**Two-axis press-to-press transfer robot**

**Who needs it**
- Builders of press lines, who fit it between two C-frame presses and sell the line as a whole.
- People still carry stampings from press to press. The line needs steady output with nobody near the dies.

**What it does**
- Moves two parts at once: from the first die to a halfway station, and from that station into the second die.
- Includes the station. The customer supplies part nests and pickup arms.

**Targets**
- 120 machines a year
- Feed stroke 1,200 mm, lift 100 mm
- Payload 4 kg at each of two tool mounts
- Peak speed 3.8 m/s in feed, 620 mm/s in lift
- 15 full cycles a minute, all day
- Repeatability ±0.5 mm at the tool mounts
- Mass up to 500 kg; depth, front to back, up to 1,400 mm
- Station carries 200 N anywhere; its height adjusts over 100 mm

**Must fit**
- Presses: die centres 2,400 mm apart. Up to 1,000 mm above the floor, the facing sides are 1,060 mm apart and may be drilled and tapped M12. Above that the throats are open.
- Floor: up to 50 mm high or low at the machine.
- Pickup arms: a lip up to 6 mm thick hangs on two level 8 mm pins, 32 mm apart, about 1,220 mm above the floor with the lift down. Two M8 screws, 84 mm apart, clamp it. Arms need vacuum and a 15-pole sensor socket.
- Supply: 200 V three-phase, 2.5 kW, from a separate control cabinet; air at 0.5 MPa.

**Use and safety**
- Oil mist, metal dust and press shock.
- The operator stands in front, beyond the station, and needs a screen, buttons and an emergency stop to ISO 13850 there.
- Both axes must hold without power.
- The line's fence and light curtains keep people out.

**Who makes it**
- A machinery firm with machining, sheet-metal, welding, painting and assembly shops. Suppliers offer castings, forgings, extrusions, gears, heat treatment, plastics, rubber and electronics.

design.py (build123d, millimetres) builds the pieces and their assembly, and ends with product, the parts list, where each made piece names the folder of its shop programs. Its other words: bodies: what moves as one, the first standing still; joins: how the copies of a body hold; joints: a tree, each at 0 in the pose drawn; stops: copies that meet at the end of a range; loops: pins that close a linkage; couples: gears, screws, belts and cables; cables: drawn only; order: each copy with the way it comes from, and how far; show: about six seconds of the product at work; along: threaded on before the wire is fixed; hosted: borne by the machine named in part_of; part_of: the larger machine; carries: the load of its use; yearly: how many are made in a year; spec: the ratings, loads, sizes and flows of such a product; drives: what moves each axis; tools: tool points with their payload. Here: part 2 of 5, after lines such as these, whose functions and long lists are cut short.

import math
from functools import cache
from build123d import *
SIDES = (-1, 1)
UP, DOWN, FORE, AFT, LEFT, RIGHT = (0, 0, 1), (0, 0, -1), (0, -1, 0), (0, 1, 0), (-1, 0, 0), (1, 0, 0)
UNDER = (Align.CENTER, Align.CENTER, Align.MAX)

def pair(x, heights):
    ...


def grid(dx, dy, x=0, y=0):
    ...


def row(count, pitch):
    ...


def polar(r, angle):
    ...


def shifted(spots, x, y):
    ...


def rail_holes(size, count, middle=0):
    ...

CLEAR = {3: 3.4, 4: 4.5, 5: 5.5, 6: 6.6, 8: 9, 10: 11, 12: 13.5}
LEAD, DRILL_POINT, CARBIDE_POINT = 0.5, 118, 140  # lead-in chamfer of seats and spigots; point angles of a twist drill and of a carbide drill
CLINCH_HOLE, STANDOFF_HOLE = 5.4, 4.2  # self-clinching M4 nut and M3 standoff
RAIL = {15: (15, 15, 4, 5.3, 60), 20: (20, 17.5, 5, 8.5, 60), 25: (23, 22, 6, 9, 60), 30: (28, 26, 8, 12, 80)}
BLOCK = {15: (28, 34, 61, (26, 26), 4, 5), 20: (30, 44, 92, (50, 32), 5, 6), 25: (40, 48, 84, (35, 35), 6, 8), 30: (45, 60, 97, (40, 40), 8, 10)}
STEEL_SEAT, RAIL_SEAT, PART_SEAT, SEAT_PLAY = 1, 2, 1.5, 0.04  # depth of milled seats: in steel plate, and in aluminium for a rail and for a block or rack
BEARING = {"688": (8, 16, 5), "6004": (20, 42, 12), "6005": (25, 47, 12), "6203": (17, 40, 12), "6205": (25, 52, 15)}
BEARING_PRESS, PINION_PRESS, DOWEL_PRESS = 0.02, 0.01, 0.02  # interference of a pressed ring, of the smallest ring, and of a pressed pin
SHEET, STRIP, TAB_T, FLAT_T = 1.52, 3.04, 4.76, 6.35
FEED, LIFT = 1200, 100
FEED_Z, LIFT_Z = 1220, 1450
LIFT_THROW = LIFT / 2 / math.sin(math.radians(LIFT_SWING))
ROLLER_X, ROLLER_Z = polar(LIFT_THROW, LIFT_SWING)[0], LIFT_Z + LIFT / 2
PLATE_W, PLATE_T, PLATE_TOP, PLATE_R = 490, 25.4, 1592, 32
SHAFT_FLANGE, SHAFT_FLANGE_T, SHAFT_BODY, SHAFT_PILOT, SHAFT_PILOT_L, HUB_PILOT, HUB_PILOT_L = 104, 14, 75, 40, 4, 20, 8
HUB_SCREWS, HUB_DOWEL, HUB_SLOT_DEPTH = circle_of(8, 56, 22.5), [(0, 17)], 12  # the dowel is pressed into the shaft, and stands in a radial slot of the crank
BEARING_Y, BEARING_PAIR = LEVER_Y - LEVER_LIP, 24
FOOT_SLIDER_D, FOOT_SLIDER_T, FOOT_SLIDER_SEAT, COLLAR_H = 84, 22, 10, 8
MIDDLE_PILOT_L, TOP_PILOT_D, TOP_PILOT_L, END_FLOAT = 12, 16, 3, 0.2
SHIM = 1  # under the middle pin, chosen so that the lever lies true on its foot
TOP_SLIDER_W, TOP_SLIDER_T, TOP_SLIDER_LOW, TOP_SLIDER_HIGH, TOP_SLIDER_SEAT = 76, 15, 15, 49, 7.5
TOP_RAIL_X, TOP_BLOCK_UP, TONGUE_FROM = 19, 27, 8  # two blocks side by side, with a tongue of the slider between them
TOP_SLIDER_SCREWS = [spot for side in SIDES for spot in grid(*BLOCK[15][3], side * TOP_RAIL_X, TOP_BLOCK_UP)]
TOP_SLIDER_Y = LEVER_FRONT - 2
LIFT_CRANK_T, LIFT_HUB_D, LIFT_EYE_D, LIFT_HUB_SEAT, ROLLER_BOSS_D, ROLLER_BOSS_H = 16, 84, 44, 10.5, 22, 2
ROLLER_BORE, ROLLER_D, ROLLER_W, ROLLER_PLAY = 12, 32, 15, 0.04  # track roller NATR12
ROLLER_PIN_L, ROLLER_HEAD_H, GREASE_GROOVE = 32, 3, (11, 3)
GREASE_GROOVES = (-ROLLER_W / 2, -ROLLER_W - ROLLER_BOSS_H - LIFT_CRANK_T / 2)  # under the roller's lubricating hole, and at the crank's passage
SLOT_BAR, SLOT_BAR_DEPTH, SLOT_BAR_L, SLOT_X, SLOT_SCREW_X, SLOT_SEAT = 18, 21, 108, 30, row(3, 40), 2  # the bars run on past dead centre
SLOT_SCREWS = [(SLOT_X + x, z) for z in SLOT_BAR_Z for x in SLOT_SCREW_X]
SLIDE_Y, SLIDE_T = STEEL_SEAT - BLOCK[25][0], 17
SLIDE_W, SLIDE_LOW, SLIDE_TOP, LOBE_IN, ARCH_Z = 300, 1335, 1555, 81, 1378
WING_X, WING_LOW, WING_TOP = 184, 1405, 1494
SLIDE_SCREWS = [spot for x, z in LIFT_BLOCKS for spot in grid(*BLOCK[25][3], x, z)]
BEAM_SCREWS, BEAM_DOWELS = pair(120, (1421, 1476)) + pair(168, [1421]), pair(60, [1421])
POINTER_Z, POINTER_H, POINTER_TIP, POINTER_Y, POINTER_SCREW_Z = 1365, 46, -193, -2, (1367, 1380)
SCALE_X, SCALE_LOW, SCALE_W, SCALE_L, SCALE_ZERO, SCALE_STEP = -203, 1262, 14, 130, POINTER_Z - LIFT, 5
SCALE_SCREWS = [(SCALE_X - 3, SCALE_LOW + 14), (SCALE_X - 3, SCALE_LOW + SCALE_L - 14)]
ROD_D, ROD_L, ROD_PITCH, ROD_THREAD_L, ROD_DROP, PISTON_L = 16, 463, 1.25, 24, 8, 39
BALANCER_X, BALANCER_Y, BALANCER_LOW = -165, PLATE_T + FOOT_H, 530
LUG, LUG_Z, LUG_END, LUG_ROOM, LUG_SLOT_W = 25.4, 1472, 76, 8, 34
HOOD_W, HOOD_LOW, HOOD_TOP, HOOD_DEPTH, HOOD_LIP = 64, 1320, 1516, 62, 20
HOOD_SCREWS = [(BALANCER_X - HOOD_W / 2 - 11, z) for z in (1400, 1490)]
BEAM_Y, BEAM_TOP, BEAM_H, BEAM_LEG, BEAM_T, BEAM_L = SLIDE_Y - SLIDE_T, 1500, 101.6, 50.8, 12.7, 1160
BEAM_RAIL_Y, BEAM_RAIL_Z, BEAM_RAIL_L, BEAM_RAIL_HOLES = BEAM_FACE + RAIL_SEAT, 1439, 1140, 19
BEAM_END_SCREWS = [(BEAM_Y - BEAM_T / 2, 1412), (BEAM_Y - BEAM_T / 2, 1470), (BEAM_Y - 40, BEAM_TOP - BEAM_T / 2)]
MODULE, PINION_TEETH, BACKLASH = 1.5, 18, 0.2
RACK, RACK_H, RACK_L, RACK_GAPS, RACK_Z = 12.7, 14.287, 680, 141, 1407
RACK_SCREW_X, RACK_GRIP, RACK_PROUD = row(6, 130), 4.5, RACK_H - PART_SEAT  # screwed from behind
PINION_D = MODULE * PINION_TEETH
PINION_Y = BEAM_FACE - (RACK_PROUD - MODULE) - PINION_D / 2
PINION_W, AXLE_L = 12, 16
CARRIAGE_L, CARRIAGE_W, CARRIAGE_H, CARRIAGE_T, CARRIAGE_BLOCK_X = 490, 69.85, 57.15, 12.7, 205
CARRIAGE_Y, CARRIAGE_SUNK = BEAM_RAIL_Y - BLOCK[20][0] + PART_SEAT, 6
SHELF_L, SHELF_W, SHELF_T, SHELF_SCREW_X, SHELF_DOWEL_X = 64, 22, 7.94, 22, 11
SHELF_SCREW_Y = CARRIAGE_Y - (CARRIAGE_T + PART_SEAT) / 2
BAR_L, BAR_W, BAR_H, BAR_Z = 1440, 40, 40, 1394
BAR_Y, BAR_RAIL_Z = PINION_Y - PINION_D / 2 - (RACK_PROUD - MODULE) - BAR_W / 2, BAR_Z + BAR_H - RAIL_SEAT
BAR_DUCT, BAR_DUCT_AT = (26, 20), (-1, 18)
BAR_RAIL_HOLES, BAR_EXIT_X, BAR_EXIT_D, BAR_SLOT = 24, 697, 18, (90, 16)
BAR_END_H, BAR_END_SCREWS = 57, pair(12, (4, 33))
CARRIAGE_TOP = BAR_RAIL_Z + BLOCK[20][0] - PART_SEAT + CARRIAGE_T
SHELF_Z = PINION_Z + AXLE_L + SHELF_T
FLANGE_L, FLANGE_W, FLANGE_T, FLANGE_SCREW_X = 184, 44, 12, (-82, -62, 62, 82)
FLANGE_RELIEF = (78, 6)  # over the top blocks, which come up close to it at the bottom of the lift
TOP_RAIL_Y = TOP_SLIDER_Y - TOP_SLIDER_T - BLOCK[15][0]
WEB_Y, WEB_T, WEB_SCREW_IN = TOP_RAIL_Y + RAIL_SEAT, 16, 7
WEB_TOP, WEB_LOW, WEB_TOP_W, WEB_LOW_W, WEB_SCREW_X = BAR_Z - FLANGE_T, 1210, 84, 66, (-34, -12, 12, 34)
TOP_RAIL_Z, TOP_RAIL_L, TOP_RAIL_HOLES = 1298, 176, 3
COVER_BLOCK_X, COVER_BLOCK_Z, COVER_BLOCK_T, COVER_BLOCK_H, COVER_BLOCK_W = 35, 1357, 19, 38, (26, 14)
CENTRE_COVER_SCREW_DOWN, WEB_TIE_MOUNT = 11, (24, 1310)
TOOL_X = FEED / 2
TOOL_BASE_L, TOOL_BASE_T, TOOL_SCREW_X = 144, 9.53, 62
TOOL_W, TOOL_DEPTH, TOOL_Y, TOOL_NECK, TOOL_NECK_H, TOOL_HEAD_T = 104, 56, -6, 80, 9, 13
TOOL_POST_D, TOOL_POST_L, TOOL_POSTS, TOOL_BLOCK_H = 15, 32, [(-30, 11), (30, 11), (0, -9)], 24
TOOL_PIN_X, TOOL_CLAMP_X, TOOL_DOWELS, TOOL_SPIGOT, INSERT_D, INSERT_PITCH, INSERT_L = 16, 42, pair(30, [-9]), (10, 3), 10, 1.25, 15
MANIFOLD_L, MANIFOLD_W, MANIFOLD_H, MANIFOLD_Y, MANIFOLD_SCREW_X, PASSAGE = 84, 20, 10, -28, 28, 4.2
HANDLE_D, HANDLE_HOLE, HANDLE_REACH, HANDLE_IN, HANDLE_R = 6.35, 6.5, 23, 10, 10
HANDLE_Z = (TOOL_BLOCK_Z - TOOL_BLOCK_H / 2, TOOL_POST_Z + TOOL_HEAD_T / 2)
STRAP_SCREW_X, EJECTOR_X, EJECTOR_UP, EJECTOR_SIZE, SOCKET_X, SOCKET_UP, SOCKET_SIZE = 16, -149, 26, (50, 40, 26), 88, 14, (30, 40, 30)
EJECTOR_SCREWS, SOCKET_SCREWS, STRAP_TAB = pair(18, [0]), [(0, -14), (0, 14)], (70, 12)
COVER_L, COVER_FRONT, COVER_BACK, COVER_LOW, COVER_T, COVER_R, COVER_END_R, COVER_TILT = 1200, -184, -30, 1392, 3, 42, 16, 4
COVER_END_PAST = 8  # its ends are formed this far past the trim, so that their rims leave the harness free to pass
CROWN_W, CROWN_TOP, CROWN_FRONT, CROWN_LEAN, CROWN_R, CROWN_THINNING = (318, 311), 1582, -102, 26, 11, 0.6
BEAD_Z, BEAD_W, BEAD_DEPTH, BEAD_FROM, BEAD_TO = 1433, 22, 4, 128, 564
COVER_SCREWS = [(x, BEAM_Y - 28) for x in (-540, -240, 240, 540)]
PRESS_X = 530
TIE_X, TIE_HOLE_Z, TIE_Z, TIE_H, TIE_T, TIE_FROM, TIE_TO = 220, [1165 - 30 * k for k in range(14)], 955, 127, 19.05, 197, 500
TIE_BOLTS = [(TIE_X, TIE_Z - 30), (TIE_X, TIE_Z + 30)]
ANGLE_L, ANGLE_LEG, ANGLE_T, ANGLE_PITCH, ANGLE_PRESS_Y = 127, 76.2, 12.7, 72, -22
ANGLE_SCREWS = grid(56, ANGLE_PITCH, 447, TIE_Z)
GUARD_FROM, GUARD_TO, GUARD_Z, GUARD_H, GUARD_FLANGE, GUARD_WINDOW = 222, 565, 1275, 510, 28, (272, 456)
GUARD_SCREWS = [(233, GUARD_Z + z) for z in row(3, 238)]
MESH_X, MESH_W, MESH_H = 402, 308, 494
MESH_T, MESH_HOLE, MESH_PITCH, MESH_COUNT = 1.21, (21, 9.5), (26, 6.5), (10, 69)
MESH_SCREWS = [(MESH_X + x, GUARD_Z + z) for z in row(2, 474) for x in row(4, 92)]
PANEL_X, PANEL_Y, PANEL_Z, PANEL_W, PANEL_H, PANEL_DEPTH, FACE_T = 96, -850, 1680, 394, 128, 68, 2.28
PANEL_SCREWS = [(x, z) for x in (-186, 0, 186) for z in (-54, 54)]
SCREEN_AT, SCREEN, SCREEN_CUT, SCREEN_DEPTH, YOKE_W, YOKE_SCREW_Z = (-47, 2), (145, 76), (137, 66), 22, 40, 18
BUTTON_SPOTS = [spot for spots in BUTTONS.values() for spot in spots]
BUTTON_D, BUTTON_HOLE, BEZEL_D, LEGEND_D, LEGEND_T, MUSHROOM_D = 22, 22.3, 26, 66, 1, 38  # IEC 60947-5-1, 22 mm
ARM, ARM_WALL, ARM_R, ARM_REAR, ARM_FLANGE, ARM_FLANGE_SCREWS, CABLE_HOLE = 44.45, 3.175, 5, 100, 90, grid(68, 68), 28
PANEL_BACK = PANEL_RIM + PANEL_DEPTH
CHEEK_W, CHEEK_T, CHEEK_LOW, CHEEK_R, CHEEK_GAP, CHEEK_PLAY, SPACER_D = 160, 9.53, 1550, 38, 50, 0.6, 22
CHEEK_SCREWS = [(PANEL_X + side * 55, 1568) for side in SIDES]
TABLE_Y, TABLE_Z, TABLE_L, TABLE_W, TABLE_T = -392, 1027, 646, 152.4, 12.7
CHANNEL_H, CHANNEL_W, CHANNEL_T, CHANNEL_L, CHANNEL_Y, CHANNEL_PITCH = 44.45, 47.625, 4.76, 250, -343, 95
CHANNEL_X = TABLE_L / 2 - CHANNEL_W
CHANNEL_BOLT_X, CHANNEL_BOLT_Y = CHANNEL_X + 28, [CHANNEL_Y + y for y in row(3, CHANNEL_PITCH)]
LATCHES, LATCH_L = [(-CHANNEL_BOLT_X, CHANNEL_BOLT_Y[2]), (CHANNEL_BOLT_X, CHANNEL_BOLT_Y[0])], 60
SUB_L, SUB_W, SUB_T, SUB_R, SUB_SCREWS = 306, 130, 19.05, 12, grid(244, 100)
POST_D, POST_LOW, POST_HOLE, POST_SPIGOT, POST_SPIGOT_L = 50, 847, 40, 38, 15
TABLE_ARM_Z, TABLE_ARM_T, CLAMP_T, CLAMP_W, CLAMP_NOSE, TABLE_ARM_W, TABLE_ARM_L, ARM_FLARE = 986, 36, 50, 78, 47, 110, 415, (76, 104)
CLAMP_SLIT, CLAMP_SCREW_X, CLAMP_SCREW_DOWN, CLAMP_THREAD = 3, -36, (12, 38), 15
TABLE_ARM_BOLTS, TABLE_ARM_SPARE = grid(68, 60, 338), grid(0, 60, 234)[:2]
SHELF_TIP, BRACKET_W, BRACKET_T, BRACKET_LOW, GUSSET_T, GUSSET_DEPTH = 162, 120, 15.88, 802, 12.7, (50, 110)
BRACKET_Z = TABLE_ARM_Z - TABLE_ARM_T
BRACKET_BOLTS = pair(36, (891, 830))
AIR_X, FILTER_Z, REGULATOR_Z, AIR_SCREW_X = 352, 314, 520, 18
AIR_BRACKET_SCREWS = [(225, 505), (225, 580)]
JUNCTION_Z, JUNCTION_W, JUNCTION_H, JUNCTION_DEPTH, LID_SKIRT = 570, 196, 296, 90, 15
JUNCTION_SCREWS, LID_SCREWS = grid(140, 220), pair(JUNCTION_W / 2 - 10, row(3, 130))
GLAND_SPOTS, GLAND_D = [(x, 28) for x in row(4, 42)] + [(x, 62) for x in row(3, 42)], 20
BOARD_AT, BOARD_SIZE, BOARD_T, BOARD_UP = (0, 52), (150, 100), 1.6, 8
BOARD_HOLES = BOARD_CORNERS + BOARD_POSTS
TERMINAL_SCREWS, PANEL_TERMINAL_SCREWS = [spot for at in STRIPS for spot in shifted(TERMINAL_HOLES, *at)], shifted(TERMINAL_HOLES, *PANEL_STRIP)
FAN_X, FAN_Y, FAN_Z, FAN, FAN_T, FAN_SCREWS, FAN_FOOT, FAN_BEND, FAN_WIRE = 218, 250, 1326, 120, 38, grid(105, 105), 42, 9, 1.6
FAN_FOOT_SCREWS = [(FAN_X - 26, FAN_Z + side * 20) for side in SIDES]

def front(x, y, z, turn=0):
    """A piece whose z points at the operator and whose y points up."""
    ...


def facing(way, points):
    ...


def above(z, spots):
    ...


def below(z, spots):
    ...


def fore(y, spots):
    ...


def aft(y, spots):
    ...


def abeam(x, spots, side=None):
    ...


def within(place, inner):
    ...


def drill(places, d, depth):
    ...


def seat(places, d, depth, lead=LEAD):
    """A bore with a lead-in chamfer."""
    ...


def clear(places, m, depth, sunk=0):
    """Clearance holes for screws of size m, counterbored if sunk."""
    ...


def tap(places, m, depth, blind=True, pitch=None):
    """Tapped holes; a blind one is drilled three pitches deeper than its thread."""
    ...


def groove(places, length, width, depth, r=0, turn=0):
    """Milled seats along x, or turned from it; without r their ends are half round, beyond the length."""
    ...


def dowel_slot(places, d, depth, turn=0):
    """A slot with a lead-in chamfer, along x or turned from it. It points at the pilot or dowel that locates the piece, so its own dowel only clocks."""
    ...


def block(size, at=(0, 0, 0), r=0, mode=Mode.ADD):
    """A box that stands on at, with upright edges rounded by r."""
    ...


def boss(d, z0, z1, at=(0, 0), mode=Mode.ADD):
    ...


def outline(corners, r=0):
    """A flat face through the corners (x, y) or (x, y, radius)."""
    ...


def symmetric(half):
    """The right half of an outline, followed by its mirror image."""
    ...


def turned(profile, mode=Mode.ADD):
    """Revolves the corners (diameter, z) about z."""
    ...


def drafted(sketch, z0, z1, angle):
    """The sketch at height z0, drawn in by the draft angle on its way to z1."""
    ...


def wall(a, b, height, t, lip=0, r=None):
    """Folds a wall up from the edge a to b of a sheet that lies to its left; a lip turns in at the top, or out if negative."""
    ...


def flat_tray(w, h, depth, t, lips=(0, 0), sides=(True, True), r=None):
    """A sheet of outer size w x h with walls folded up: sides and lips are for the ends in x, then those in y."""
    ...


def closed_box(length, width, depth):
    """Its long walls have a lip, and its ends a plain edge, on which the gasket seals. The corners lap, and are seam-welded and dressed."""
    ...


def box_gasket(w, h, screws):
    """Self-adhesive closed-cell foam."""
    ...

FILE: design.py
def make_foot_slider():
    journal, collar = BEARING["6004"][0], FOOT_SLIDER_T + COLLAR_H
    tip = collar + BEARING_PAIR - END_FLOAT
    with BuildPart() as slider:
        turned([(0, 0), (FOOT_SLIDER_D - 2, 0), (FOOT_SLIDER_D, 1), (FOOT_SLIDER_D, FOOT_SLIDER_T - 2), (FOOT_SLIDER_D - 4, FOOT_SLIDER_T), (journal + 6, FOOT_SLIDER_T),
                (journal + 6, collar), (journal, collar), (journal, tip - 1), (journal - 2, tip), (0, tip)])
        clear(above(FOOT_SLIDER_T, grid(*BLOCK[30][3])), 8, FOOT_SLIDER_T, sunk=FOOT_SLIDER_SEAT)
        tap(above(tip, [(0, 0)]), 8, 18)
    return slider.part


def hollow_pin(pilot, pilot_l, collar_h, bearing, m):
    """A journal for two bearings, drawn into its pilot by one screw."""
    journal, pilot, tip = BEARING[bearing][0], pilot - 0.02, collar_h + BEARING_PAIR - END_FLOAT
    with BuildPart() as pin:
        turned([(CLEAR[m], -pilot_l), (pilot - 2 * LEAD, -pilot_l), (pilot, LEAD - pilot_l), (pilot, 0), (journal + 6, 0), (journal + 6, collar_h), (journal, collar_h),
                (journal, tip - 1), (journal - 2, tip), (CLEAR[m], tip)])
    return pin.part


def make_middle_pin():
    return hollow_pin(BEARING["6005"][0], MIDDLE_PILOT_L + SHIM, COLLAR_H - SHIM, "6005", 10)


def make_top_pin():
    return hollow_pin(TOP_PILOT_D, TOP_PILOT_L - 0.5, BEARING_Y - BEARING_PAIR - TOP_SLIDER_Y, "6004", 8)


def make_top_slider():
    """About the top pin, with the face toward the lever on top."""
    tongue = 2 * TOP_RAIL_X - BLOCK[15][1] - SEAT_PLAY
    with BuildPart() as slider:
        block((TOP_SLIDER_W, TOP_SLIDER_LOW + TOP_SLIDER_HIGH, TOP_SLIDER_T), (0, (TOP_SLIDER_HIGH - TOP_SLIDER_LOW) / 2, -TOP_SLIDER_T), 5)
        block((tongue, TOP_SLIDER_HIGH - TONGUE_FROM, PART_SEAT), (0, (TOP_SLIDER_HIGH + TONGUE_FROM) / 2, -TOP_SLIDER_T - PART_SEAT))
        seat(above(0, [(0, 0)]), TOP_PILOT_D, TOP_PILOT_L)
        tap(above(0, [(0, 0)]), 8, TOP_SLIDER_T, blind=False)
        clear(above(0, TOP_SLIDER_SCREWS), 4, TOP_SLIDER_T, sunk=TOP_SLIDER_SEAT)
    return slider.part


def make_lift_crank():
    """Its flanks meet the lift buffers; a nipple at its tip feeds grease to the roller's pin."""
    tip, eye = abeam(LIFT_THROW + LIFT_EYE_D / 2, [(0, LIFT_CRANK_T / 2)]), LIFT_CRANK_T + ROLLER_BOSS_H
    with BuildPart() as crank:
        with BuildSketch():
            Circle(LIFT_HUB_D / 2)
            with Locations((LIFT_THROW / 2, 0)):
                SlotCenterToCenter(LIFT_THROW, LIFT_EYE_D)
        extrude(amount=LIFT_CRANK_T)
        fillet([e for e in crank.edges().filter_by(Axis.Z) if 0 < e.center().X < LIFT_THROW - 1 and abs(e.center().Y) > 1], 12)
        boss(ROLLER_BOSS_D, LIFT_CRANK_T, eye, (LIFT_THROW, 0))
        seat(below(0, [(0, 0)]), HUB_PILOT, LIFT_CRANK_T)
        clear(above(LIFT_CRANK_T, HUB_SCREWS), 10, LIFT_CRANK_T, sunk=LIFT_HUB_SEAT)
        dowel_slot(below(0, HUB_DOWEL), 6, HUB_SLOT_DEPTH, turn=90)
        seat(above(eye, [(LIFT_THROW, 0)]), ROLLER_BORE - DOWEL_PRESS, eye, 0.3)
        drill(tip, 3, LIFT_EYE_D / 2)
        tap(tip, 6, 7)
    return crank.part


def make_roller_pin():
    """Its head clamps the roller's inner ring at z = 0. Grease passes from one groove to the other by a bore that is plugged in the head."""
    root, width = GREASE_GROOVE
    with BuildPart() as pin:
        turned([(0, -ROLLER_PIN_L), (ROLLER_BORE - 2 * LEAD, -ROLLER_PIN_L), (ROLLER_BORE, LEAD - ROLLER_PIN_L), (ROLLER_BORE, 0), (ROLLER_BOSS_D, 0),
                (ROLLER_BOSS_D, ROLLER_HEAD_H - LEAD), (ROLLER_BOSS_D - 2 * LEAD, ROLLER_HEAD_H), (0, ROLLER_HEAD_H)])
        for z in GREASE_GROOVES:
            boss(ROLLER_BORE, z - width / 2, z + width / 2, mode=Mode.SUBTRACT)
            boss(root, z - width / 2, z + width / 2)
            drill(abeam(root / 2, [(0, z)]), 2, root / 2)
        boss(PASSAGE, min(GREASE_GROOVES) - 1, ROLLER_HEAD_H, mode=Mode.SUBTRACT)
        tap(above(ROLLER_HEAD_H, [(0, 0)]), 5, 7.5, blind=False)
    return pin.part


# Head


def make_lift_slide():
    """About the lift axis at the top of the lift, with its back at z = 0."""
    ahead = lambda spots: above(SLIDE_T, shifted(spots, 0, -LIFT_Z))
    behind = lambda spots: below(0, shifted(spots, 0, -LIFT_Z))
    half = [(LOBE_IN, ARCH_Z, 10), (LOBE_IN, SLIDE_LOW + 14, 3), (LOBE_IN + 14, SLIDE_LOW, 3), (SLIDE_W / 2, SLIDE_LOW, 5), (SLIDE_W / 2, WING_LOW, 10),
            (WING_X, WING_LOW, 5), (WING_X, WING_TOP, 5), (SLIDE_W / 2, WING_TOP, 10), (SLIDE_W / 2, SLIDE_TOP, 12)]
    with BuildPart() as slide:
        extrude(outline(symmetric([(x, z - LIFT_Z, r) for x, z, r in half])), SLIDE_T)
        block((SLOT_BAR_L + 16, ROLLER_D + ROLLER_PLAY + 2 * SLOT_BAR, SLOT_SEAT), (SLOT_X, ROLLER_Z - LIFT_Z, 0), 7, Mode.SUBTRACT)
        clear(ahead(SLIDE_SCREWS), 6, SLIDE_T, sunk=4.5)
        clear(ahead(SLOT_SCREWS), 8, SLIDE_T, sunk=8.5)
        clear(ahead([(BALANCER_X, LUG_Z)]), 10, SLIDE_T, sunk=10.5)
        clear(behind(BEAM_SCREWS), 8, SLIDE_T, sunk=8.5)
        seat(ahead(BEAM_DOWELS[:1]), 8, SLIDE_T)
        dowel_slot(ahead(BEAM_DOWELS[1:]), 8, 14)
        tap(abeam(-SLIDE_W / 2, [(z - LIFT_Z, SLIDE_T / 2) for z in POINTER_SCREW_Z]), 4, 9)
    return slide.part


def make_slot_bar():
    """The roller runs on the face toward -y."""
    with BuildPart() as bar:
        block((SLOT_BAR_L, SLOT_BAR, SLOT_BAR_DEPTH))
        tap(above(SLOT_BAR_DEPTH, [(x, 0) for x in SLOT_SCREW_X]), 8, SLOT_BAR_DEPTH, blind=False)
    return bar.part


def make_balancer_lug():
    """Along y from the back of the slide."""
    with BuildPart() as lug:
        block((LUG, LUG_END - SLIDE_Y, LUG), (0, (LUG_END - SLIDE_Y) / 2, -LUG / 2))
        tap(fore(0, [(0, 0)]), 10, 23)
        tap(below(-LUG / 2, [(0, BALANCER_Y - SLIDE_Y)]), 12, LUG, blind=False, pitch=ROD_PITCH)
    return lug.part


def make_balancer_hood():
    x, y = HOOD_W / 2 - 2 * SHEET, HOOD_TOP - HOOD_LOW - 2 * SHEET
    with BuildPart() as hood:
        block((2 * x, y, SHEET), (0, y / 2, 0))
        wall((x, 0), (x, y), HOOD_DEPTH, SHEET)
        wall((x, y), (-x, y), HOOD_DEPTH, SHEET)
        wall((-x, y), (-x, 0), HOOD_DEPTH, SHEET, -HOOD_LIP)
        clear(above(HOOD_DEPTH, shifted(HOOD_SCREWS, -BALANCER_X, -HOOD_LOW)), 5, SHEET)
    return hood.part


def make_pointer():
    """Lies on the side of the slide (z = 0); its point is folded out toward the edge of the scale."""
    near, reach = POINTER_Y - SLIDE_Y + SLIDE_T - 2 * SHEET, -POINTER_TIP - SLIDE_W / 2
    with BuildPart() as pointer:
        block((near, POINTER_H, SHEET), (near / 2, 0, 0))
        wall((near, -POINTER_H / 2), (near, POINTER_H / 2), reach, SHEET)
        for side in SIDES:
            extrude(Plane.YZ * outline([(side * 0.6, reach), (side * POINTER_H / 2, reach), (side * POINTER_H / 2, 10)]), near + 3 * SHEET, dir=(1, 0, 0), mode=Mode.SUBTRACT)
        clear(above(SHEET, [(SLIDE_T / 2, POINTER_Z - z) for z in POINTER_SCREW_Z]), 4, SHEET)
    return pointer.part


SCALE_TICKS = [(SCALE_ZERO - SCALE_LOW + z, 6 if z % 10 == 0 else 3) for z in range(0, LIFT + 1, SCALE_STEP)]  # height, length


def make_lift_scale():
    with BuildPart() as scale_strip:
        block((SCALE_W, SCALE_L, SHEET), (0, SCALE_L / 2, 0), 1)
        for y, length in SCALE_TICKS:
            block((length, 0.2, 0.3), (SCALE_W / 2 - 0.5 - length / 2, y, SHEET - 0.3), mode=Mode.SUBTRACT)
        clear(above(SHEET, shifted(SCALE_SCREWS, -SCALE_X, -SCALE_LOW)), 3, SHEET)
    return scale_strip.part


def angle_corners(reach, drop, t):
    """An angle whose heel is the origin: one leg reaches forward, the other hangs down."""
    return [(0, 0), (-reach, 0), (-reach, -t), (-t, -t), (-t, -drop), (0, -drop)]


def angle_bar(reach, drop, t, length):
    extrude(Plane.YZ * outline(angle_corners(reach, drop, t)), length / 2, both=True)


def make_head_beam():
    """The seats of its rail and its rack are milled in one set-up."""
    face = lambda spots, depth=0: fore(depth - BEAM_T, shifted(spots, 0, -BEAM_TOP))
    back = lambda spots: aft(0, shifted(spots, 0, -BEAM_TOP))
    with BuildPart() as beam:
        angle_bar(BEAM_LEG, BEAM_H, BEAM_T, BEAM_L)
        groove(face([(0, BEAM_RAIL_Z)]), BEAM_L, RAIL[20][0] + SEAT_PLAY, RAIL_SEAT)
        groove(face([(0, RACK_Z)]), RACK_L, RACK + SEAT_PLAY, PART_SEAT)
        tap(face(BEAM_SCREWS), 8, BEAM_T, blind=False)
        seat(back(BEAM_DOWELS), 8 - DOWEL_PRESS, BEAM_T)
        tap(face([(x, BEAM_RAIL_Z) for x in rail_holes(20, BEAM_RAIL_HOLES)], RAIL_SEAT), 5, BEAM_T - RAIL_SEAT, blind=False)
        clear(back([(x, RACK_Z) for x in RACK_SCREW_X]), 4, BEAM_T, sunk=BEAM_T - PART_SEAT - RACK_GRIP)
        tap(above(0, shifted(COVER_SCREWS, 0, -BEAM_Y)), 5, BEAM_T, blind=False)
        for side in SIDES:
            tap(abeam(side * BEAM_L / 2, shifted(BEAM_END_SCREWS, -BEAM_Y, -BEAM_TOP)), 5, 12)
    return beam.part


def make_head_end_plate():
    """Closes the cover above and behind the bar; x runs to the back from the heel of the beam."""
    nose, sill, jamb = COVER_FRONT + 8 - BEAM_Y, BAR_Z + BAR_END_H + 5 - BEAM_TOP, BAR_Y + BAR_W / 2 + RACK_PROUD + 4 - BEAM_Y
    with BuildPart() as plate:
        extrude(outline([(0, -0.5, 2), (nose, -0.5, COVER_R - 4), (nose, sill, 2), (jamb, sill, 6), (jamb, -BEAM_H, 2), (0, -BEAM_H, 2)]), STRIP)
        clear(above(STRIP, shifted(BEAM_END_SCREWS, -BEAM_Y, -BEAM_TOP)), 5, STRIP)
    return plate.part

def cover_body(inset):
    """The solid that the cover encloses, inset from its outer face; it runs on past the trimmed rim, and leans by its draft."""
    low, back, top, face = COVER_LOW - BEAM_TOP - 25, COVER_BACK + 25, COVER_T - inset, COVER_FRONT + inset
    drawn = max(inset, CROWN_THINNING)
    with BuildPart() as crown:
        for (y, z), w in zip(((CROWN_FRONT + drawn, 0), (CROWN_FRONT + CROWN_LEAN + drawn, CROWN_TOP - BEAM_TOP - drawn)), CROWN_W):
            half, rake = w / 2 - drawn, (back - y) * math.tan(math.radians(COVER_TILT)) / 2
            add(Pos(0, 0, z) * outline(symmetric([(half - rake, y), (half + rake / 2, back)])).face())
        loft(ruled=True)
        fillet([e for e in crown.edges() if e.center().Y < back - 1 and e.center().Z > 1], CROWN_R - drawn)
    with BuildPart() as body:
        extrude(Plane.YZ * outline([(back, low - 24), (back, top), (face, top, COVER_R - inset), (face, low)]), COVER_L, both=True)
        end = COVER_L / 2 + COVER_END_PAST - inset
        extrude(outline(symmetric([(end, face - 1), (end + 4, back + 1)])), 2 * BEAM_H, both=True, mode=Mode.INTERSECT)
        fillet([e for e in body.edges() if abs(e.center().X) > 1 and e.center().Y < back - 1 and e.center().Z > low + 1], COVER_END_R - inset)
        add(crown.part)
        grow = inset * math.tan(math.radians(22.5))
        for side in SIDES:
            near, far, half = side * (BEAD_FROM - 2 * grow), side * (BEAD_TO + 2 * grow), BEAD_W / 2 + grow
            bead = outline([(near, 0), (near + side * 1.5 * half, -half), (far - side * 1.5 * half, -half), (far, 0), (far - side * 1.5 * half, half), (near + side * 1.5 * half, half)])
            add(front(0, face, BEAD_Z - BEAM_TOP) * drafted(bead, 0, -BEAD_DEPTH, 45)[0], mode=Mode.SUBTRACT)
    return COVER_LEAN * body.part


COVER_LEAN = Rot(COVER_TILT - 90, 0, 0) * Pos(0, -COVER_BACK, 0)  # from the robot's axes to the forming tool's
COVER_RIM = (COVER_LEAN * Pos(0, COVER_FRONT, COVER_LOW - BEAM_TOP)).position.Y


def make_head_cover():
    """Formed along z, with its rim at z = 0."""
    with BuildPart() as cover:
        add(cover_body(0))
        add(cover_body(COVER_T), mode=Mode.SUBTRACT)
        block((COVER_L, 400, 400), (0, COVER_RIM + 200, 0), mode=Mode.INTERSECT)
        drill(within(COVER_LEAN, above(COVER_T + 1, COVER_SCREWS)), 6.5, COVER_T + 2)
    return cover.part


def make_carriage():
    """Its heel is the x axis. A shoulder for the beam's blocks, a groove for the bar's and the dowels of the pinion's shelf set both meshes."""
    rail_z, bar_y, shelf_y, shelf_z = BEAM_RAIL_Z - CARRIAGE_TOP, BAR_Y - CARRIAGE_Y, SHELF_SCREW_Y - CARRIAGE_Y, SHELF_Z - CARRIAGE_TOP
    _, block_w, _, pattern, m, _ = BLOCK[20]
    with BuildPart() as carriage:
        angle_bar(CARRIAGE_W, CARRIAGE_H, CARRIAGE_T, CARRIAGE_L)
        groove(aft(0, [(0, rail_z - 2)]), CARRIAGE_L, block_w + 4, PART_SEAT)
        groove(below(-CARRIAGE_T, [(0, bar_y)]), CARRIAGE_L, block_w + SEAT_PLAY, PART_SEAT)
        groove(below(-CARRIAGE_H, [(0, shelf_y)]), SHELF_L + 4, 3 * CARRIAGE_T, CARRIAGE_H + shelf_z, r=8)
        for side in SIDES:
            clear(above(0, grid(*pattern, side * CARRIAGE_BLOCK_X, bar_y)), m, CARRIAGE_T, sunk=CARRIAGE_SUNK)
            clear(fore(-CARRIAGE_T, grid(*pattern, side * CARRIAGE_BLOCK_X, rail_z)), m, CARRIAGE_T, sunk=CARRIAGE_SUNK)
        tap(below(shelf_z, pair(SHELF_SCREW_X, [shelf_y])), 5, 12)
        seat(below(shelf_z, pair(SHELF_DOWEL_X, [shelf_y])), 4 - DOWEL_PRESS, 9, 0.3)
    return carriage.part


def make_pinion_shelf():
    """About the pinion's axis, with its top at z = 0."""
    y = SHELF_SCREW_Y - PINION_Y
    with BuildPart() as shelf:
        block((SHELF_L, SHELF_W + 3, SHELF_T), (0, -4.5, -SHELF_T), 3)
        tap(above(0, [(0, 0)]), 6, SHELF_T, blind=False)
        clear(below(-SHELF_T, pair(SHELF_SCREW_X, [y])), 5, SHELF_T, sunk=5)
        seat(below(-SHELF_T, [(-SHELF_DOWEL_X, y)]), 4, SHELF_T, 0.3)
        dowel_slot(below(-SHELF_T, [(SHELF_DOWEL_X, y)]), 4, SHELF_T + 0.5)
    return shelf.part


def make_pinion():
    pitch_r, press = PINION_D / 2, math.radians(20)
    base_r, tip_r, root_r = pitch_r * math.cos(press), pitch_r + MODULE, pitch_r - 1.25 * MODULE
    involute = lambda r: math.tan(a := math.acos(min(base_r / r, 1))) - a
    half = lambda r: math.degrees((math.pi * MODULE - BACKLASH) / 4 / pitch_r + involute(pitch_r) - involute(r))
    radii = [base_r + (tip_r - base_r) * k / 5 for k in range(6)]
    with BuildPart() as pinion:
        with BuildSketch():
            Circle(root_r)
            with BuildSketch(mode=Mode.PRIVATE) as tooth:
                with BuildLine():
                    for side in SIDES:
                        Spline([polar(r, side * half(r)) for r in radii])
                        Polyline(polar(base_r, side * half(base_r)), polar(root_r - 0.5, side * half(base_r)), (root_r - 1, 0))
                    ThreePointArc(polar(tip_r, -half(tip_r)), (tip_r, 0), polar(tip_r, half(tip_r)))
                make_face()
            with PolarLocations(0, PINION_TEETH):
                add(tooth.sketch)
        extrude(amount=PINION_W)
        seat(below(0, [(0, 0)]), BEARING["688"][1] - PINION_PRESS, 2 * BEARING["688"][2])
        drill(below(0, [(0, 0)]), BEARING["688"][1] - 2, PINION_W)
    return pinion.part


def make_pinion_spacer():
    with BuildPart() as spacer:
        length = AXLE_L - 2 * BEARING["688"][2]
        turned([(8.1, 0), (10.4, 0), (10.4, length), (8.1, length)])
    return spacer.part


def make_rack():
    """Along x, with its back at z = 0."""
    lean = math.tan(math.radians(20))
    half = lambda depth: (math.pi * MODULE + BACKLASH) / 4 + (MODULE - depth) * lean
    root = 2.25 * MODULE
    gap = [(half(0), RACK_H), (half(root), RACK_H - root), (-half(root), RACK_H - root), (-half(0), RACK_H)]
    teeth = [corner for x in reversed(row(RACK_GAPS, math.pi * MODULE)) for corner in shifted(gap, x, 0)]
    section = Face(Wire.make_polygon([(-RACK_L / 2, 0), (RACK_L / 2, 0), (RACK_L / 2, RACK_H), *teeth, (-RACK_L / 2, RACK_H)]))
    with BuildPart() as rack:
        extrude(Plane.XZ.offset(-RACK / 2) * section, RACK, dir=FORE, clean=False)
        tap(below(0, [(x, 0) for x in RACK_SCREW_X]), 4, 7)
    return rack.part


# Feed bar and what it carries


def make_feed_bar():
    """Along x, with its underside at z = 0; the tubes and the tool cable run in its duct."""
    deck, floor = BAR_H - RAIL_SEAT - BAR_DUCT_AT[1] - BAR_DUCT[1] / 2, BAR_DUCT_AT[1] - BAR_DUCT[1] / 2
    with BuildPart() as bar:
        with BuildSketch(Plane.YZ):
            with Locations((0, BAR_H / 2)):
                RectangleRounded(BAR_W, BAR_H, 1)
            with Locations(BAR_DUCT_AT):
                RectangleRounded(*BAR_DUCT, 2, mode=Mode.SUBTRACT)
        extrude(amount=BAR_L / 2, both=True)
        with BuildSketch(Plane.XZ.offset(BAR_W / 2)):
            with Locations((0, BAR_DUCT_AT[1])):
                SlotOverall(*BAR_SLOT)
        extrude(amount=-10, mode=Mode.SUBTRACT)
        groove(above(BAR_H, [(0, 0)]), BAR_L, RAIL[20][0] + SEAT_PLAY, RAIL_SEAT)
        groove(aft(BAR_W / 2, [(0, RACK_Z - BAR_Z)]), RACK_L, RACK + SEAT_PLAY, PART_SEAT)
        tap(above(BAR_H - RAIL_SEAT, [(x, 0) for x in rail_holes(20, BAR_RAIL_HOLES)]), 5, deck, blind=False)
        clear(fore(-BAR_W / 2, [(x, RACK_Z - BAR_Z) for x in RACK_SCREW_X]), 4, BAR_W, sunk=BAR_W - PART_SEAT - RACK_GRIP)
        for side in SIDES:
            seat(below(0, shifted(TOOL_DOWELS[:1], side * TOOL_X, 0)), 6, floor)
            dowel_slot(below(0, shifted(TOOL_DOWELS[1:], side * TOOL_X, 0)), 6, floor + 1)
        tool_screws = [side * TOOL_X + x for side in SIDES for x in row(2, 2 * TOOL_SCREW_X)]
        tap(below(0, [(x, 0) for x in (*FLANGE_SCREW_X, *tool_screws)]), 6, floor, blind=False)
        seat(below(0, pair(BAR_EXIT_X, [BAR_DUCT_AT[0]])), BAR_EXIT_D, floor)
        for side in SIDES:
            tap(abeam(side * BAR_L / 2, BAR_END_SCREWS), 4, 10)
    return bar.part


def make_bar_end_plate():
    with BuildPart() as plate:
        block((BAR_W + 2, BAR_END_H + 1, TAB_T), (0, (BAR_END_H - 1) / 2 - 0.5, 0), 2)
        clear(above(TAB_T, BAR_END_SCREWS), 4, TAB_T)
    return plate.part


def make_bracket_flange():
    """About the centre line of the bar, with its top at z = 0."""
    web_front, (relief_w, relief_depth) = WEB_Y - WEB_T - BAR_Y, FLANGE_RELIEF
    with BuildPart() as flange:
        block((FLANGE_L, FLANGE_W, FLANGE_T), (0, web_front + FLANGE_W / 2, -FLANGE_T), 2)
        groove(below(-FLANGE_T, [(0, TOP_RAIL_Y - 0.5 - BAR_Y + FLANGE_W / 2)]), relief_w, FLANGE_W, relief_depth, r=6)
        clear(above(0, [(x, 0) for x in FLANGE_SCREW_X]), 6, FLANGE_T)
        clear(above(0, [(x, web_front + WEB_SCREW_IN) for x in WEB_SCREW_X]), 6, FLANGE_T, sunk=6.5)
    return flange.part


def make_bracket_web():
    """Hangs from y = 0, with its back at z = 0; the walls of its two grooves take the feed force from the rails."""
    with BuildPart() as web:
        extrude(outline(symmetric([(WEB_LOW_W / 2, WEB_LOW - WEB_TOP, 2), (WEB_TOP_W / 2, 0)])), WEB_T)
        groove(below(0, pair(TOP_RAIL_X, [TOP_RAIL_Z - WEB_TOP])), TOP_RAIL_L, RAIL[15][0] + SEAT_PLAY, RAIL_SEAT, turn=90)
        tap(facing((0, 1, 0), [(x, 0, WEB_T - WEB_SCREW_IN) for x in WEB_SCREW_X]), 6, 13)
        tap(below(RAIL_SEAT, pair(TOP_RAIL_X, rail_holes(15, TOP_RAIL_HOLES, TOP_RAIL_Z - WEB_TOP))), 4, 10)
        clear(below(0, pair(COVER_BLOCK_X, [COVER_BLOCK_Z - WEB_TOP])), 4, WEB_T, sunk=4.5)
        tap(above(WEB_T, shifted([WEB_TIE_MOUNT], 0, -WEB_TOP)), 4, 8)
    return web.part


def make_cover_block():
    """Carries the centre cover, and with its twin guides the tubes."""
    top, low = COVER_BLOCK_W
    with BuildPart() as cover_block:
        extrude(outline(symmetric([(low / 2, -COVER_BLOCK_H / 2), (top / 2, COVER_BLOCK_H / 2)]), 3), COVER_BLOCK_T)
        tap(below(0, [(0, 0)]), 4, 8)
        tap(above(COVER_BLOCK_T, [(0, -CENTRE_COVER_SCREW_DOWN)]), 4, COVER_BLOCK_T, blind=False)
    return cover_block.part


def make_tool_base():
    with BuildPart() as base:
        block((TOOL_BASE_L, BAR_W, TOOL_BASE_T), (0, 0, -TOOL_BASE_T), 3)
        clear(above(0, pair(TOOL_SCREW_X, [0])), 6, TOOL_BASE_T)
        tap(above(0, TOOL_POSTS), 6, TOOL_BASE_T, blind=False)
        seat(above(0, TOOL_DOWELS), 6 - DOWEL_PRESS, TOOL_BASE_T)
    return base.part


def post_seats(places):
    """Reamed over the screws' holes; the drill leaves its cone."""
    d, depth = TOOL_SPIGOT[0], TOOL_SPIGOT[1] + 2
    seat(places, d, depth, 0.3)
    with Locations([place * Pos(0, 0, -depth) for place in places]):
        Cone(0, d / 2, d / 2 / math.tan(math.radians(CARBIDE_POINT / 2)), align=UNDER, mode=Mode.SUBTRACT)


def make_tool_head():
    with BuildPart() as head:
        block((TOOL_W, TOOL_DEPTH, TOOL_HEAD_T), (0, TOOL_Y, 0), 3)
        block((TOOL_NECK, BAR_W - 4, TOOL_NECK_H), (0, 0, TOOL_HEAD_T), 3)
        clear(above(TOOL_HEAD_T + TOOL_NECK_H, TOOL_POSTS), 6, TOOL_HEAD_T + TOOL_NECK_H)
        seat(above(TOOL_HEAD_T + TOOL_NECK_H, TOOL_DOWELS[:1]), 6, 10)
        dowel_slot(above(TOOL_HEAD_T + TOOL_NECK_H, TOOL_DOWELS[1:]), 6, 10)
        post_seats(below(0, TOOL_POSTS))
        for side in SIDES:
            drill(abeam(side * TOOL_W / 2, [(TOOL_Y, TOOL_HEAD_T / 2)]), HANDLE_HOLE, HANDLE_IN)
    return head.part


def make_tool_post():
    """A spigot at each end locates it in the head and in the block."""
    d, reach = TOOL_SPIGOT[0] - 0.02, TOOL_SPIGOT[1]
    end = [(CLEAR[6], -reach), (d - 0.6, -reach), (d, 0.3 - reach), (d, 0), (TOOL_POST_D - 0.4, 0), (TOOL_POST_D, 0.2)]
    with BuildPart() as post:
        turned(end + [(across, TOOL_POST_L - z) for across, z in reversed(end)])
    return post.part


def make_tool_block():
    """A pickup arm's lip, up to 6 thick, hangs on the two pins in front, and two screws in steel inserts draw it against that face."""
    ahead = lambda x: fore(TOOL_Y - TOOL_DEPTH / 2, pair(x, [-TOOL_BLOCK_H / 2]))
    with BuildPart() as tool:
        block((TOOL_W, TOOL_DEPTH, TOOL_BLOCK_H), (0, TOOL_Y, -TOOL_BLOCK_H), 3)
        clear(below(-TOOL_BLOCK_H, TOOL_POSTS), 6, TOOL_BLOCK_H, sunk=7)
        post_seats(above(0, TOOL_POSTS))
        seat(ahead(TOOL_PIN_X), 8 - DOWEL_PRESS, 13)
        tap(above(0, pair(MANIFOLD_SCREW_X, [MANIFOLD_Y + 5])), 4, 9)
        tap(ahead(TOOL_CLAMP_X), INSERT_D, INSERT_L + 2, pitch=INSERT_PITCH)
        tap(aft(TOOL_Y + TOOL_DEPTH / 2, pair(STRAP_SCREW_X, [-TOOL_BLOCK_H / 2])), 5, 12)
        for side in SIDES:
            drill(abeam(side * TOOL_W / 2, [(TOOL_Y, -TOOL_BLOCK_H / 2)]), HANDLE_HOLE, HANDLE_IN)
    return tool.part


def make_vacuum_manifold():
    """Vacuum comes in at one end and goes to the pickup arm by the M5 port in front; the other end is plugged."""
    bore = (-MANIFOLD_W / 2 + 5.5, MANIFOLD_H / 2)
    with BuildPart() as manifold:
        block((MANIFOLD_L, MANIFOLD_W, MANIFOLD_H))
        clear(above(MANIFOLD_H, pair(MANIFOLD_SCREW_X, [5])), 4, MANIFOLD_H)
        for side in SIDES:
            drill(abeam(side * MANIFOLD_L / 2, [bore]), PASSAGE, MANIFOLD_L / 2)
            tap(abeam(side * MANIFOLD_L / 2, [bore]), 5, 8, blind=False)
        tap(fore(-MANIFOLD_W / 2, [(0, bore[1])]), 5, 4)
    return manifold.part


def make_tool_handle():
    span = HANDLE_Z[1] - HANDLE_Z[0]
    with BuildPart() as handle:
        with BuildLine(Plane.XZ) as path:
            FilletPolyline((0.5 - HANDLE_IN, 0), (HANDLE_REACH, 0), (HANDLE_REACH, span), (0.5 - HANDLE_IN, span), radius=HANDLE_R)
        with BuildSketch(Plane.YZ.offset(0.5 - HANDLE_IN)):
            Circle(HANDLE_D / 2)
        sweep(path=path.line)
    return handle.part


def make_tool_strap():
    """Carries the ejector inboard (-x) and the tool socket outboard; its tab, under the block, takes the ties of the tubes."""
    half, inner, outer = TOOL_BLOCK_H / 2 - 1, EJECTOR_X + EJECTOR_SIZE[0] / 2, SOCKET_X - SOCKET_SIZE[0] / 2
    tip, end, high, socket_top = inner - EJECTOR_SIZE[0], outer + SOCKET_SIZE[0], EJECTOR_UP + EJECTOR_SIZE[1] / 2, SOCKET_UP + SOCKET_SIZE[1] / 2
    tab = [(-STRAP_TAB[0] / 2, -half), (-STRAP_TAB[0] / 2, -half - STRAP_TAB[1]), (STRAP_TAB[0] / 2, -half - STRAP_TAB[1]), (STRAP_TAB[0] / 2, -half)]
    with BuildPart() as strap:
        extrude(outline([(tip, high), (tip, half - 4), (inner + 14, -half), *tab, (end, -half), (end, socket_top), (outer, socket_top), (outer, half), (inner + 24, half), (inner, high)], 3), STRIP / 2, both=True)
        clear(above(STRIP / 2, pair(STRAP_SCREW_X, [0])), 5, STRIP)
        clear(above(STRIP / 2, shifted(EJECTOR_SCREWS, EJECTOR_X, EJECTOR_UP) + shifted(SOCKET_SCREWS, SOCKET_X, SOCKET_UP)), 4, STRIP)
    return strap.part


# Ties and guards


def make_tie_bar():
    """Along x, with its two inner bolts at x = 0 and its front at z = 0."""
    with BuildPart() as bar:
        block((TIE_TO - TIE_FROM, TIE_H, TIE_T), ((TIE_TO + TIE_FROM) / 2 - TIE_X, 0, -TIE_T), 3)
        clear(above(0, shifted(TIE_BOLTS, -TIE_X, -TIE_Z)), 12, TIE_T)
        tap(above(0, shifted(ANGLE_SCREWS, -TIE_X, -TIE_Z)), 12, TIE_T, blind=False)
    return bar.part


def make_tie_angle():
    """Its heel is the y axis."""
    with BuildPart() as angle:
        extrude(Plane.XZ * outline([(0, 0), (0, ANGLE_LEG), (ANGLE_T, ANGLE_LEG), (ANGLE_T, ANGLE_T), (ANGLE_L, ANGLE_T), (ANGLE_L, 0)]), TIE_H / 2, both=True)
        clear(above(ANGLE_T, [(PRESS_X - x, z - TIE_Z) for x, z in ANGLE_SCREWS]), 12, ANGLE_T)
        clear(abeam(0, [(y, PLATE_T - ANGLE_PRESS_Y) for y in row(2, ANGLE_PITCH)], -1), 12, ANGLE_T)
    return angle.part


def make_guard_frame():
    """About the middle of the mesh, with its front at z = 0; its three free edges are folded back."""
    local = lambda spots: above(TAB_T, shifted(spots, -MESH_X, -GUARD_Z))
    root, tip, y = GUARD_FROM - MESH_X, GUARD_TO - MESH_X - 2 * TAB_T, GUARD_H / 2 - 2 * TAB_T
    with BuildPart() as frame:
        block((tip - root, 2 * y, TAB_T), ((tip + root) / 2, 0, 0))
        for a, b in (((root, -y), (tip, -y)), ((tip, -y), (tip, y)), ((tip, y), (root, y))):
            wall(a, b, GUARD_FLANGE, TAB_T)
        block((*GUARD_WINDOW, TAB_T), r=6, mode=Mode.SUBTRACT)
        clear(local(GUARD_SCREWS), 6, TAB_T)
        tap(local(MESH_SCREWS), 4, TAB_T, blind=False)
    return frame.part


MESH_DIAMOND = [(MESH_HOLE[0] / 2, 0), (0, MESH_HOLE[1] / 2), (-MESH_HOLE[0] / 2, 0), (0, -MESH_HOLE[1] / 2)]
MESH_SPOTS = [(x + (k % 2 - 0.5) * MESH_PITCH[0] / 2, y) for k, y in enumerate(row(MESH_COUNT[1], MESH_PITCH[1])) for x in row(MESH_COUNT[0], MESH_PITCH[0])]


def make_guard_mesh():
    with BuildPart() as mesh:
        rim = outline(symmetric([(MESH_W / 2, side * MESH_H / 2) for side in SIDES])).face().outer_wire()
        diamonds = [Wire.make_polygon(shifted(MESH_DIAMOND, *spot)) for spot in MESH_SPOTS]
        screws = [Wire.make_circle(CLEAR[4] / 2, Plane((x, y, 0))) for x, y in shifted(MESH_SCREWS, -MESH_X, -GUARD_Z)]
        extrude(Face(rim, diamonds + screws), MESH_T, dir=UP, clean=False)
    return mesh.part


# Operator panel


def make_arm_cheek():
    """About the axis of the arm, which lies in the vee of the hole."""
    slope = math.radians(60)
    apex = CHEEK_R / math.cos(slope)
    shoulder = apex - CHEEK_W / 2 * math.tan(slope)
    with BuildPart() as cheek:
        extrude(outline([(-CHEEK_W / 2, CHEEK_LOW - PANEL_Z, 4), (CHEEK_W / 2, CHEEK_LOW - PANEL_Z, 4), (CHEEK_W / 2, shoulder, 10), (0, apex, CHEEK_R), (-CHEEK_W / 2, shoulder, 10)]), CHEEK_T)
        with BuildSketch(), Locations((0, CHEEK_PLAY / math.sqrt(2))):
            RectangleRounded(ARM + CHEEK_PLAY, ARM + CHEEK_PLAY, ARM_R, rotation=45)
        extrude(amount=CHEEK_T, mode=Mode.SUBTRACT)
        clear(above(CHEEK_T, shifted(CHEEK_SCREWS, -PANEL_X, -PANEL_Z)), 10, CHEEK_T)
    return cheek.part


def make_cheek_spacer():
    with BuildPart() as spacer:
        turned([(CLEAR[10], 0), (SPACER_D - 1, 0), (SPACER_D, 0.5), (SPACER_D, CHEEK_GAP - 0.5), (SPACER_D - 1, CHEEK_GAP), (CLEAR[10], CHEEK_GAP)])
    return spacer.part


def make_panel_arm():
    with BuildPart() as arm:
        with BuildSketch():
            RectangleRounded(ARM, ARM, ARM_R)
            RectangleRounded(ARM - 2 * ARM_WALL, ARM - 2 * ARM_WALL, ARM_R - ARM_WALL, mode=Mode.SUBTRACT)
        extrude(amount=ARM_REAR - PANEL_BACK - FLAT_T)
    return arm.part


def make_arm_flange():
    with BuildPart() as flange:
        block((ARM_FLANGE, ARM_FLANGE, FLAT_T), r=6)
        drill(above(FLAT_T, [(0, 0)]), CABLE_HOLE, FLAT_T)
        tap(above(FLAT_T, ARM_FLANGE_SCREWS), 5, FLAT_T, blind=False)
    return flange.part


def make_panel_box():
    with BuildPart() as box:
        add(closed_box(PANEL_W, PANEL_H, PANEL_DEPTH))
        drill(above(SHEET, [(0, 0)]), CABLE_HOLE, SHEET)
        clear(above(SHEET, ARM_FLANGE_SCREWS), 5, SHEET)
        drill(above(PANEL_DEPTH, PANEL_SCREWS) + above(SHEET, PANEL_TERMINAL_SCREWS), CLINCH_HOLE, SHEET)
    return box.part


def make_panel_face():
    with BuildPart() as face:
        block((PANEL_W, PANEL_H, FACE_T), r=3)
        block((*SCREEN_CUT, FACE_T), (*SCREEN_AT, 0), 1, Mode.SUBTRACT)
        drill(above(FACE_T, BUTTON_SPOTS), BUTTON_HOLE, FACE_T)
        clear(above(FACE_T, PANEL_SCREWS), 4, FACE_T)
    return face.part


def make_panel_gasket():
    return box_gasket(PANEL_W, PANEL_H, PANEL_SCREWS)


def make_screen_yoke():
    """Its legs bear on the back of the panel face, and two screws draw the screen against the front."""
    with BuildPart() as yoke:
        flat_tray(YOKE_W, SCREEN[1] + 2, SCREEN_DEPTH - FACE_T + SHEET, SHEET, sides=(False, True))
        clear(above(SHEET, [(0, y) for y in row(2, 2 * YOKE_SCREW_Z)]), 4, SHEET)
    return yoke.part


# Intermediate table


def make_table_plate():
    with BuildPart() as plate:
        block((TABLE_L, TABLE_W, TABLE_T))
        clear(above(TABLE_T, SUB_SCREWS), 8, TABLE_T)
        tap(above(TABLE_T, pair(CHANNEL_BOLT_X, [y - TABLE_Y for y in CHANNEL_BOLT_Y[:2]])), 6, TABLE_T, blind=False)
    return plate.part


def make_table_channel():
    """Along y, with its back on the yz plane; the holes are alike in both flanges."""
    with BuildPart() as channel:
        block((CHANNEL_W, CHANNEL_L, CHANNEL_H), (CHANNEL_W / 2, 0, -CHANNEL_H / 2))
        block((CHANNEL_W, CHANNEL_L, CHANNEL_H - 2 * CHANNEL_T), (CHANNEL_W / 2 + CHANNEL_T, 0, CHANNEL_T - CHANNEL_H / 2), mode=Mode.SUBTRACT)
        clear(above(CHANNEL_H / 2, [(CHANNEL_BOLT_X - CHANNEL_X, y) for y in row(3, CHANNEL_PITCH)]), 6, CHANNEL_H)
    return channel.part


def make_nest_latch():
    with BuildPart() as latch:
        extrude(outline([(-9, -10), (9, -10), (9, 12), (4, LATCH_L - 10), (-4, LATCH_L - 10), (-9, 12)], 3), STRIP)
        clear(above(STRIP, [(0, 0)]), 6, STRIP)
    return latch.part


def make_sub_plate():
    with BuildPart() as plate:
        block((SUB_L, SUB_W, SUB_T), r=SUB_R)
        drill(above(SUB_T, [(0, 0)]), POST_HOLE, SUB_T)
        tap(above(SUB_T, SUB_SCREWS), 8, SUB_T, blind=False)
    return plate.part


def make_table_post():
    length, spigot, d = TABLE_Z - SUB_T - POST_LOW, POST_SPIGOT, POST_D - 0.04
    with BuildPart() as post:
        turned([(0, 0), (d - 2, 0), (d, 1), (d, length), (spigot, length), (spigot, length + POST_SPIGOT_L - 1), (spigot - 2, length + POST_SPIGOT_L), (0, length + POST_SPIGOT_L)])
    return post.part


def table_arm_plans():
    """The outlines of the arm and of its clamp."""
    narrow, wide, nose = CLAMP_W / 2, TABLE_ARM_W / 2, [(-CLAMP_NOSE, CLAMP_W / 2, 3)]
    halves = nose + [(ARM_FLARE[0], narrow, 20), (ARM_FLARE[1], wide, 10), (TABLE_ARM_L, wide, 3)], nose + [(narrow, narrow, narrow - 1)]
    return [outline(half + [(x, -y, r) for x, y, r in reversed(half)]) for half in halves]


def make_table_arm():
    """About the post, with its top at z = 0; two screws draw the slit shut."""
    narrow = CLAMP_W / 2
    with BuildPart() as arm:
        for plan, thickness in zip(table_arm_plans(), (TABLE_ARM_T, CLAMP_T)):
            extrude(plan, thickness, dir=DOWN)
        seat(above(0, [(0, 0)]), POST_D, CLAMP_T, 1)
        block((CLAMP_NOSE, CLAMP_SLIT, CLAMP_T), (-CLAMP_NOSE / 2, 0, -CLAMP_T), mode=Mode.SUBTRACT)
        screws = [(CLAMP_SCREW_X, -down) for down in CLAMP_SCREW_DOWN]
        clear(aft(narrow, screws), 8, narrow, sunk=9)
        clear(fore(-narrow, screws), 8, narrow - CLAMP_SLIT / 2 - CLAMP_THREAD)
        tap(fore(-CLAMP_SLIT / 2 - CLAMP_THREAD, screws), 8, CLAMP_THREAD, blind=False)
        clear(above(0, TABLE_ARM_BOLTS + TABLE_ARM_SPARE), 10, TABLE_ARM_T)
    return arm.part


def make_bracket_shelf():
    length = PRESS_X - BRACKET_T - SHELF_TIP
    with BuildPart() as shelf:
        block((length, BRACKET_W, BRACKET_T), (length / 2, 0, -BRACKET_T))
        tap(above(0, shifted(TABLE_ARM_BOLTS, -SHELF_TIP, 0)), 10, BRACKET_T, blind=False)
    return shelf.part


def make_bracket_gusset():
    length = PRESS_X - BRACKET_T - SHELF_TIP
    with BuildPart() as gusset:
        extrude(outline([(4, 0), (4, -GUSSET_DEPTH[0]), (length, -GUSSET_DEPTH[1]), (length, 0)]), GUSSET_T)
    return gusset.part


def make_bracket_foot():
    """Hangs from y = 0, with the face that lies on the press at z = 0."""
    with BuildPart() as foot:
        block((BRACKET_W, BRACKET_Z - BRACKET_LOW, BRACKET_T), (0, (BRACKET_LOW - BRACKET_Z) / 2, 0), 2)
        clear(above(BRACKET_T, shifted(BRACKET_BOLTS, 0, -BRACKET_Z)), 12, BRACKET_T)
    return foot.part

# Air, electrics and the two lower covers


def make_air_bracket():
    """About the back of the filter, with its front at z = 0."""
    spine, tab, tip = (250 - AIR_X, 296 - AIR_X), 210 - AIR_X, 30
    low, high, top = 485 - FILTER_Z, REGULATOR_Z - FILTER_Z, 600 - FILTER_Z
    with BuildPart() as bracket:
        extrude(outline([(spine[0], -24), (tip, -24), (tip, 24), (spine[1], 24), (spine[1], high - 22), (tip, high - 22), (tip, high + 22), (spine[1], high + 22),
                         (spine[1], top), (tab, top), (tab, low), (spine[0], low)], 5), -FLAT_T, dir=UP)
        clear(above(0, shifted(AIR_BRACKET_SCREWS, -AIR_X, -FILTER_Z)), 8, FLAT_T)
        clear(above(0, pair(AIR_SCREW_X, (0, high))), 5, FLAT_T)
    return bracket.part


def make_fan_bracket():
    """About the fan, whose side is z = 0; x runs toward the frame plate. The air passes slots that are too narrow for a finger."""
    reach, half = FAN_Y - PLATE_T - FLAT_T - FAN_BEND, FAN / 2 + 3
    with BuildPart() as bracket:
        extrude(outline([(-half, -half, 8), (half, -half, 8), (half + 40, -34, 20), (reach, -34), (reach, 34), (half + 40, 34, 20), (half, half, 8), (-half, half, 8)]), FLAT_T)
        wall((reach, -34), (reach, 34), FAN_FOOT, FLAT_T, r=FAN_BEND)
        with BuildSketch():
            for y in row(8, 14):
                with Locations((0, y)):
                    SlotOverall(2 * round(math.sqrt((FAN / 2 - 3) ** 2 - y ** 2)), 8)
        extrude(amount=FLAT_T, mode=Mode.SUBTRACT)
        tap(above(FLAT_T, FAN_SCREWS), 4, FLAT_T, blind=False)
        clear(abeam(FAN_Y - PLATE_T, [(z - FAN_Z, FAN_X - x) for x, z in FAN_FOOT_SCREWS]), 6, FLAT_T)
    return bracket.part


def make_junction_tray():
    with BuildPart() as tray:
        add(Rot(0, 0, 90) * closed_box(JUNCTION_H, JUNCTION_W, JUNCTION_DEPTH))
        clear(above(SHEET, JUNCTION_SCREWS), 5, SHEET)
        clear(above(SHEET, TERMINAL_SCREWS), 4, SHEET)
        drill(above(SHEET, shifted(BOARD_HOLES, *BOARD_AT)), STANDOFF_HOLE, SHEET)
        drill(above(JUNCTION_DEPTH, LID_SCREWS), CLINCH_HOLE, SHEET)
        drill(fore(-JUNCTION_H / 2, GLAND_SPOTS), GLAND_D + 0.5, SHEET)
    return tray.part


def make_junction_lid():
    with BuildPart() as lid:
        flat_tray(JUNCTION_W + 4 * SHEET, JUNCTION_H + 4 * SHEET, LID_SKIRT, SHEET)
        clear(above(SHEET, LID_SCREWS), 4, SHEET)
    return lid.part


def make_junction_gasket():
    return box_gasket(JUNCTION_W, JUNCTION_H, LID_SCREWS)


def make_junction_board():
    with BuildPart() as board:
        block((*BOARD_SIZE, BOARD_T), r=3)
        drill(above(BOARD_T, BOARD_HOLES), 3.2, BOARD_T)
    return board.part
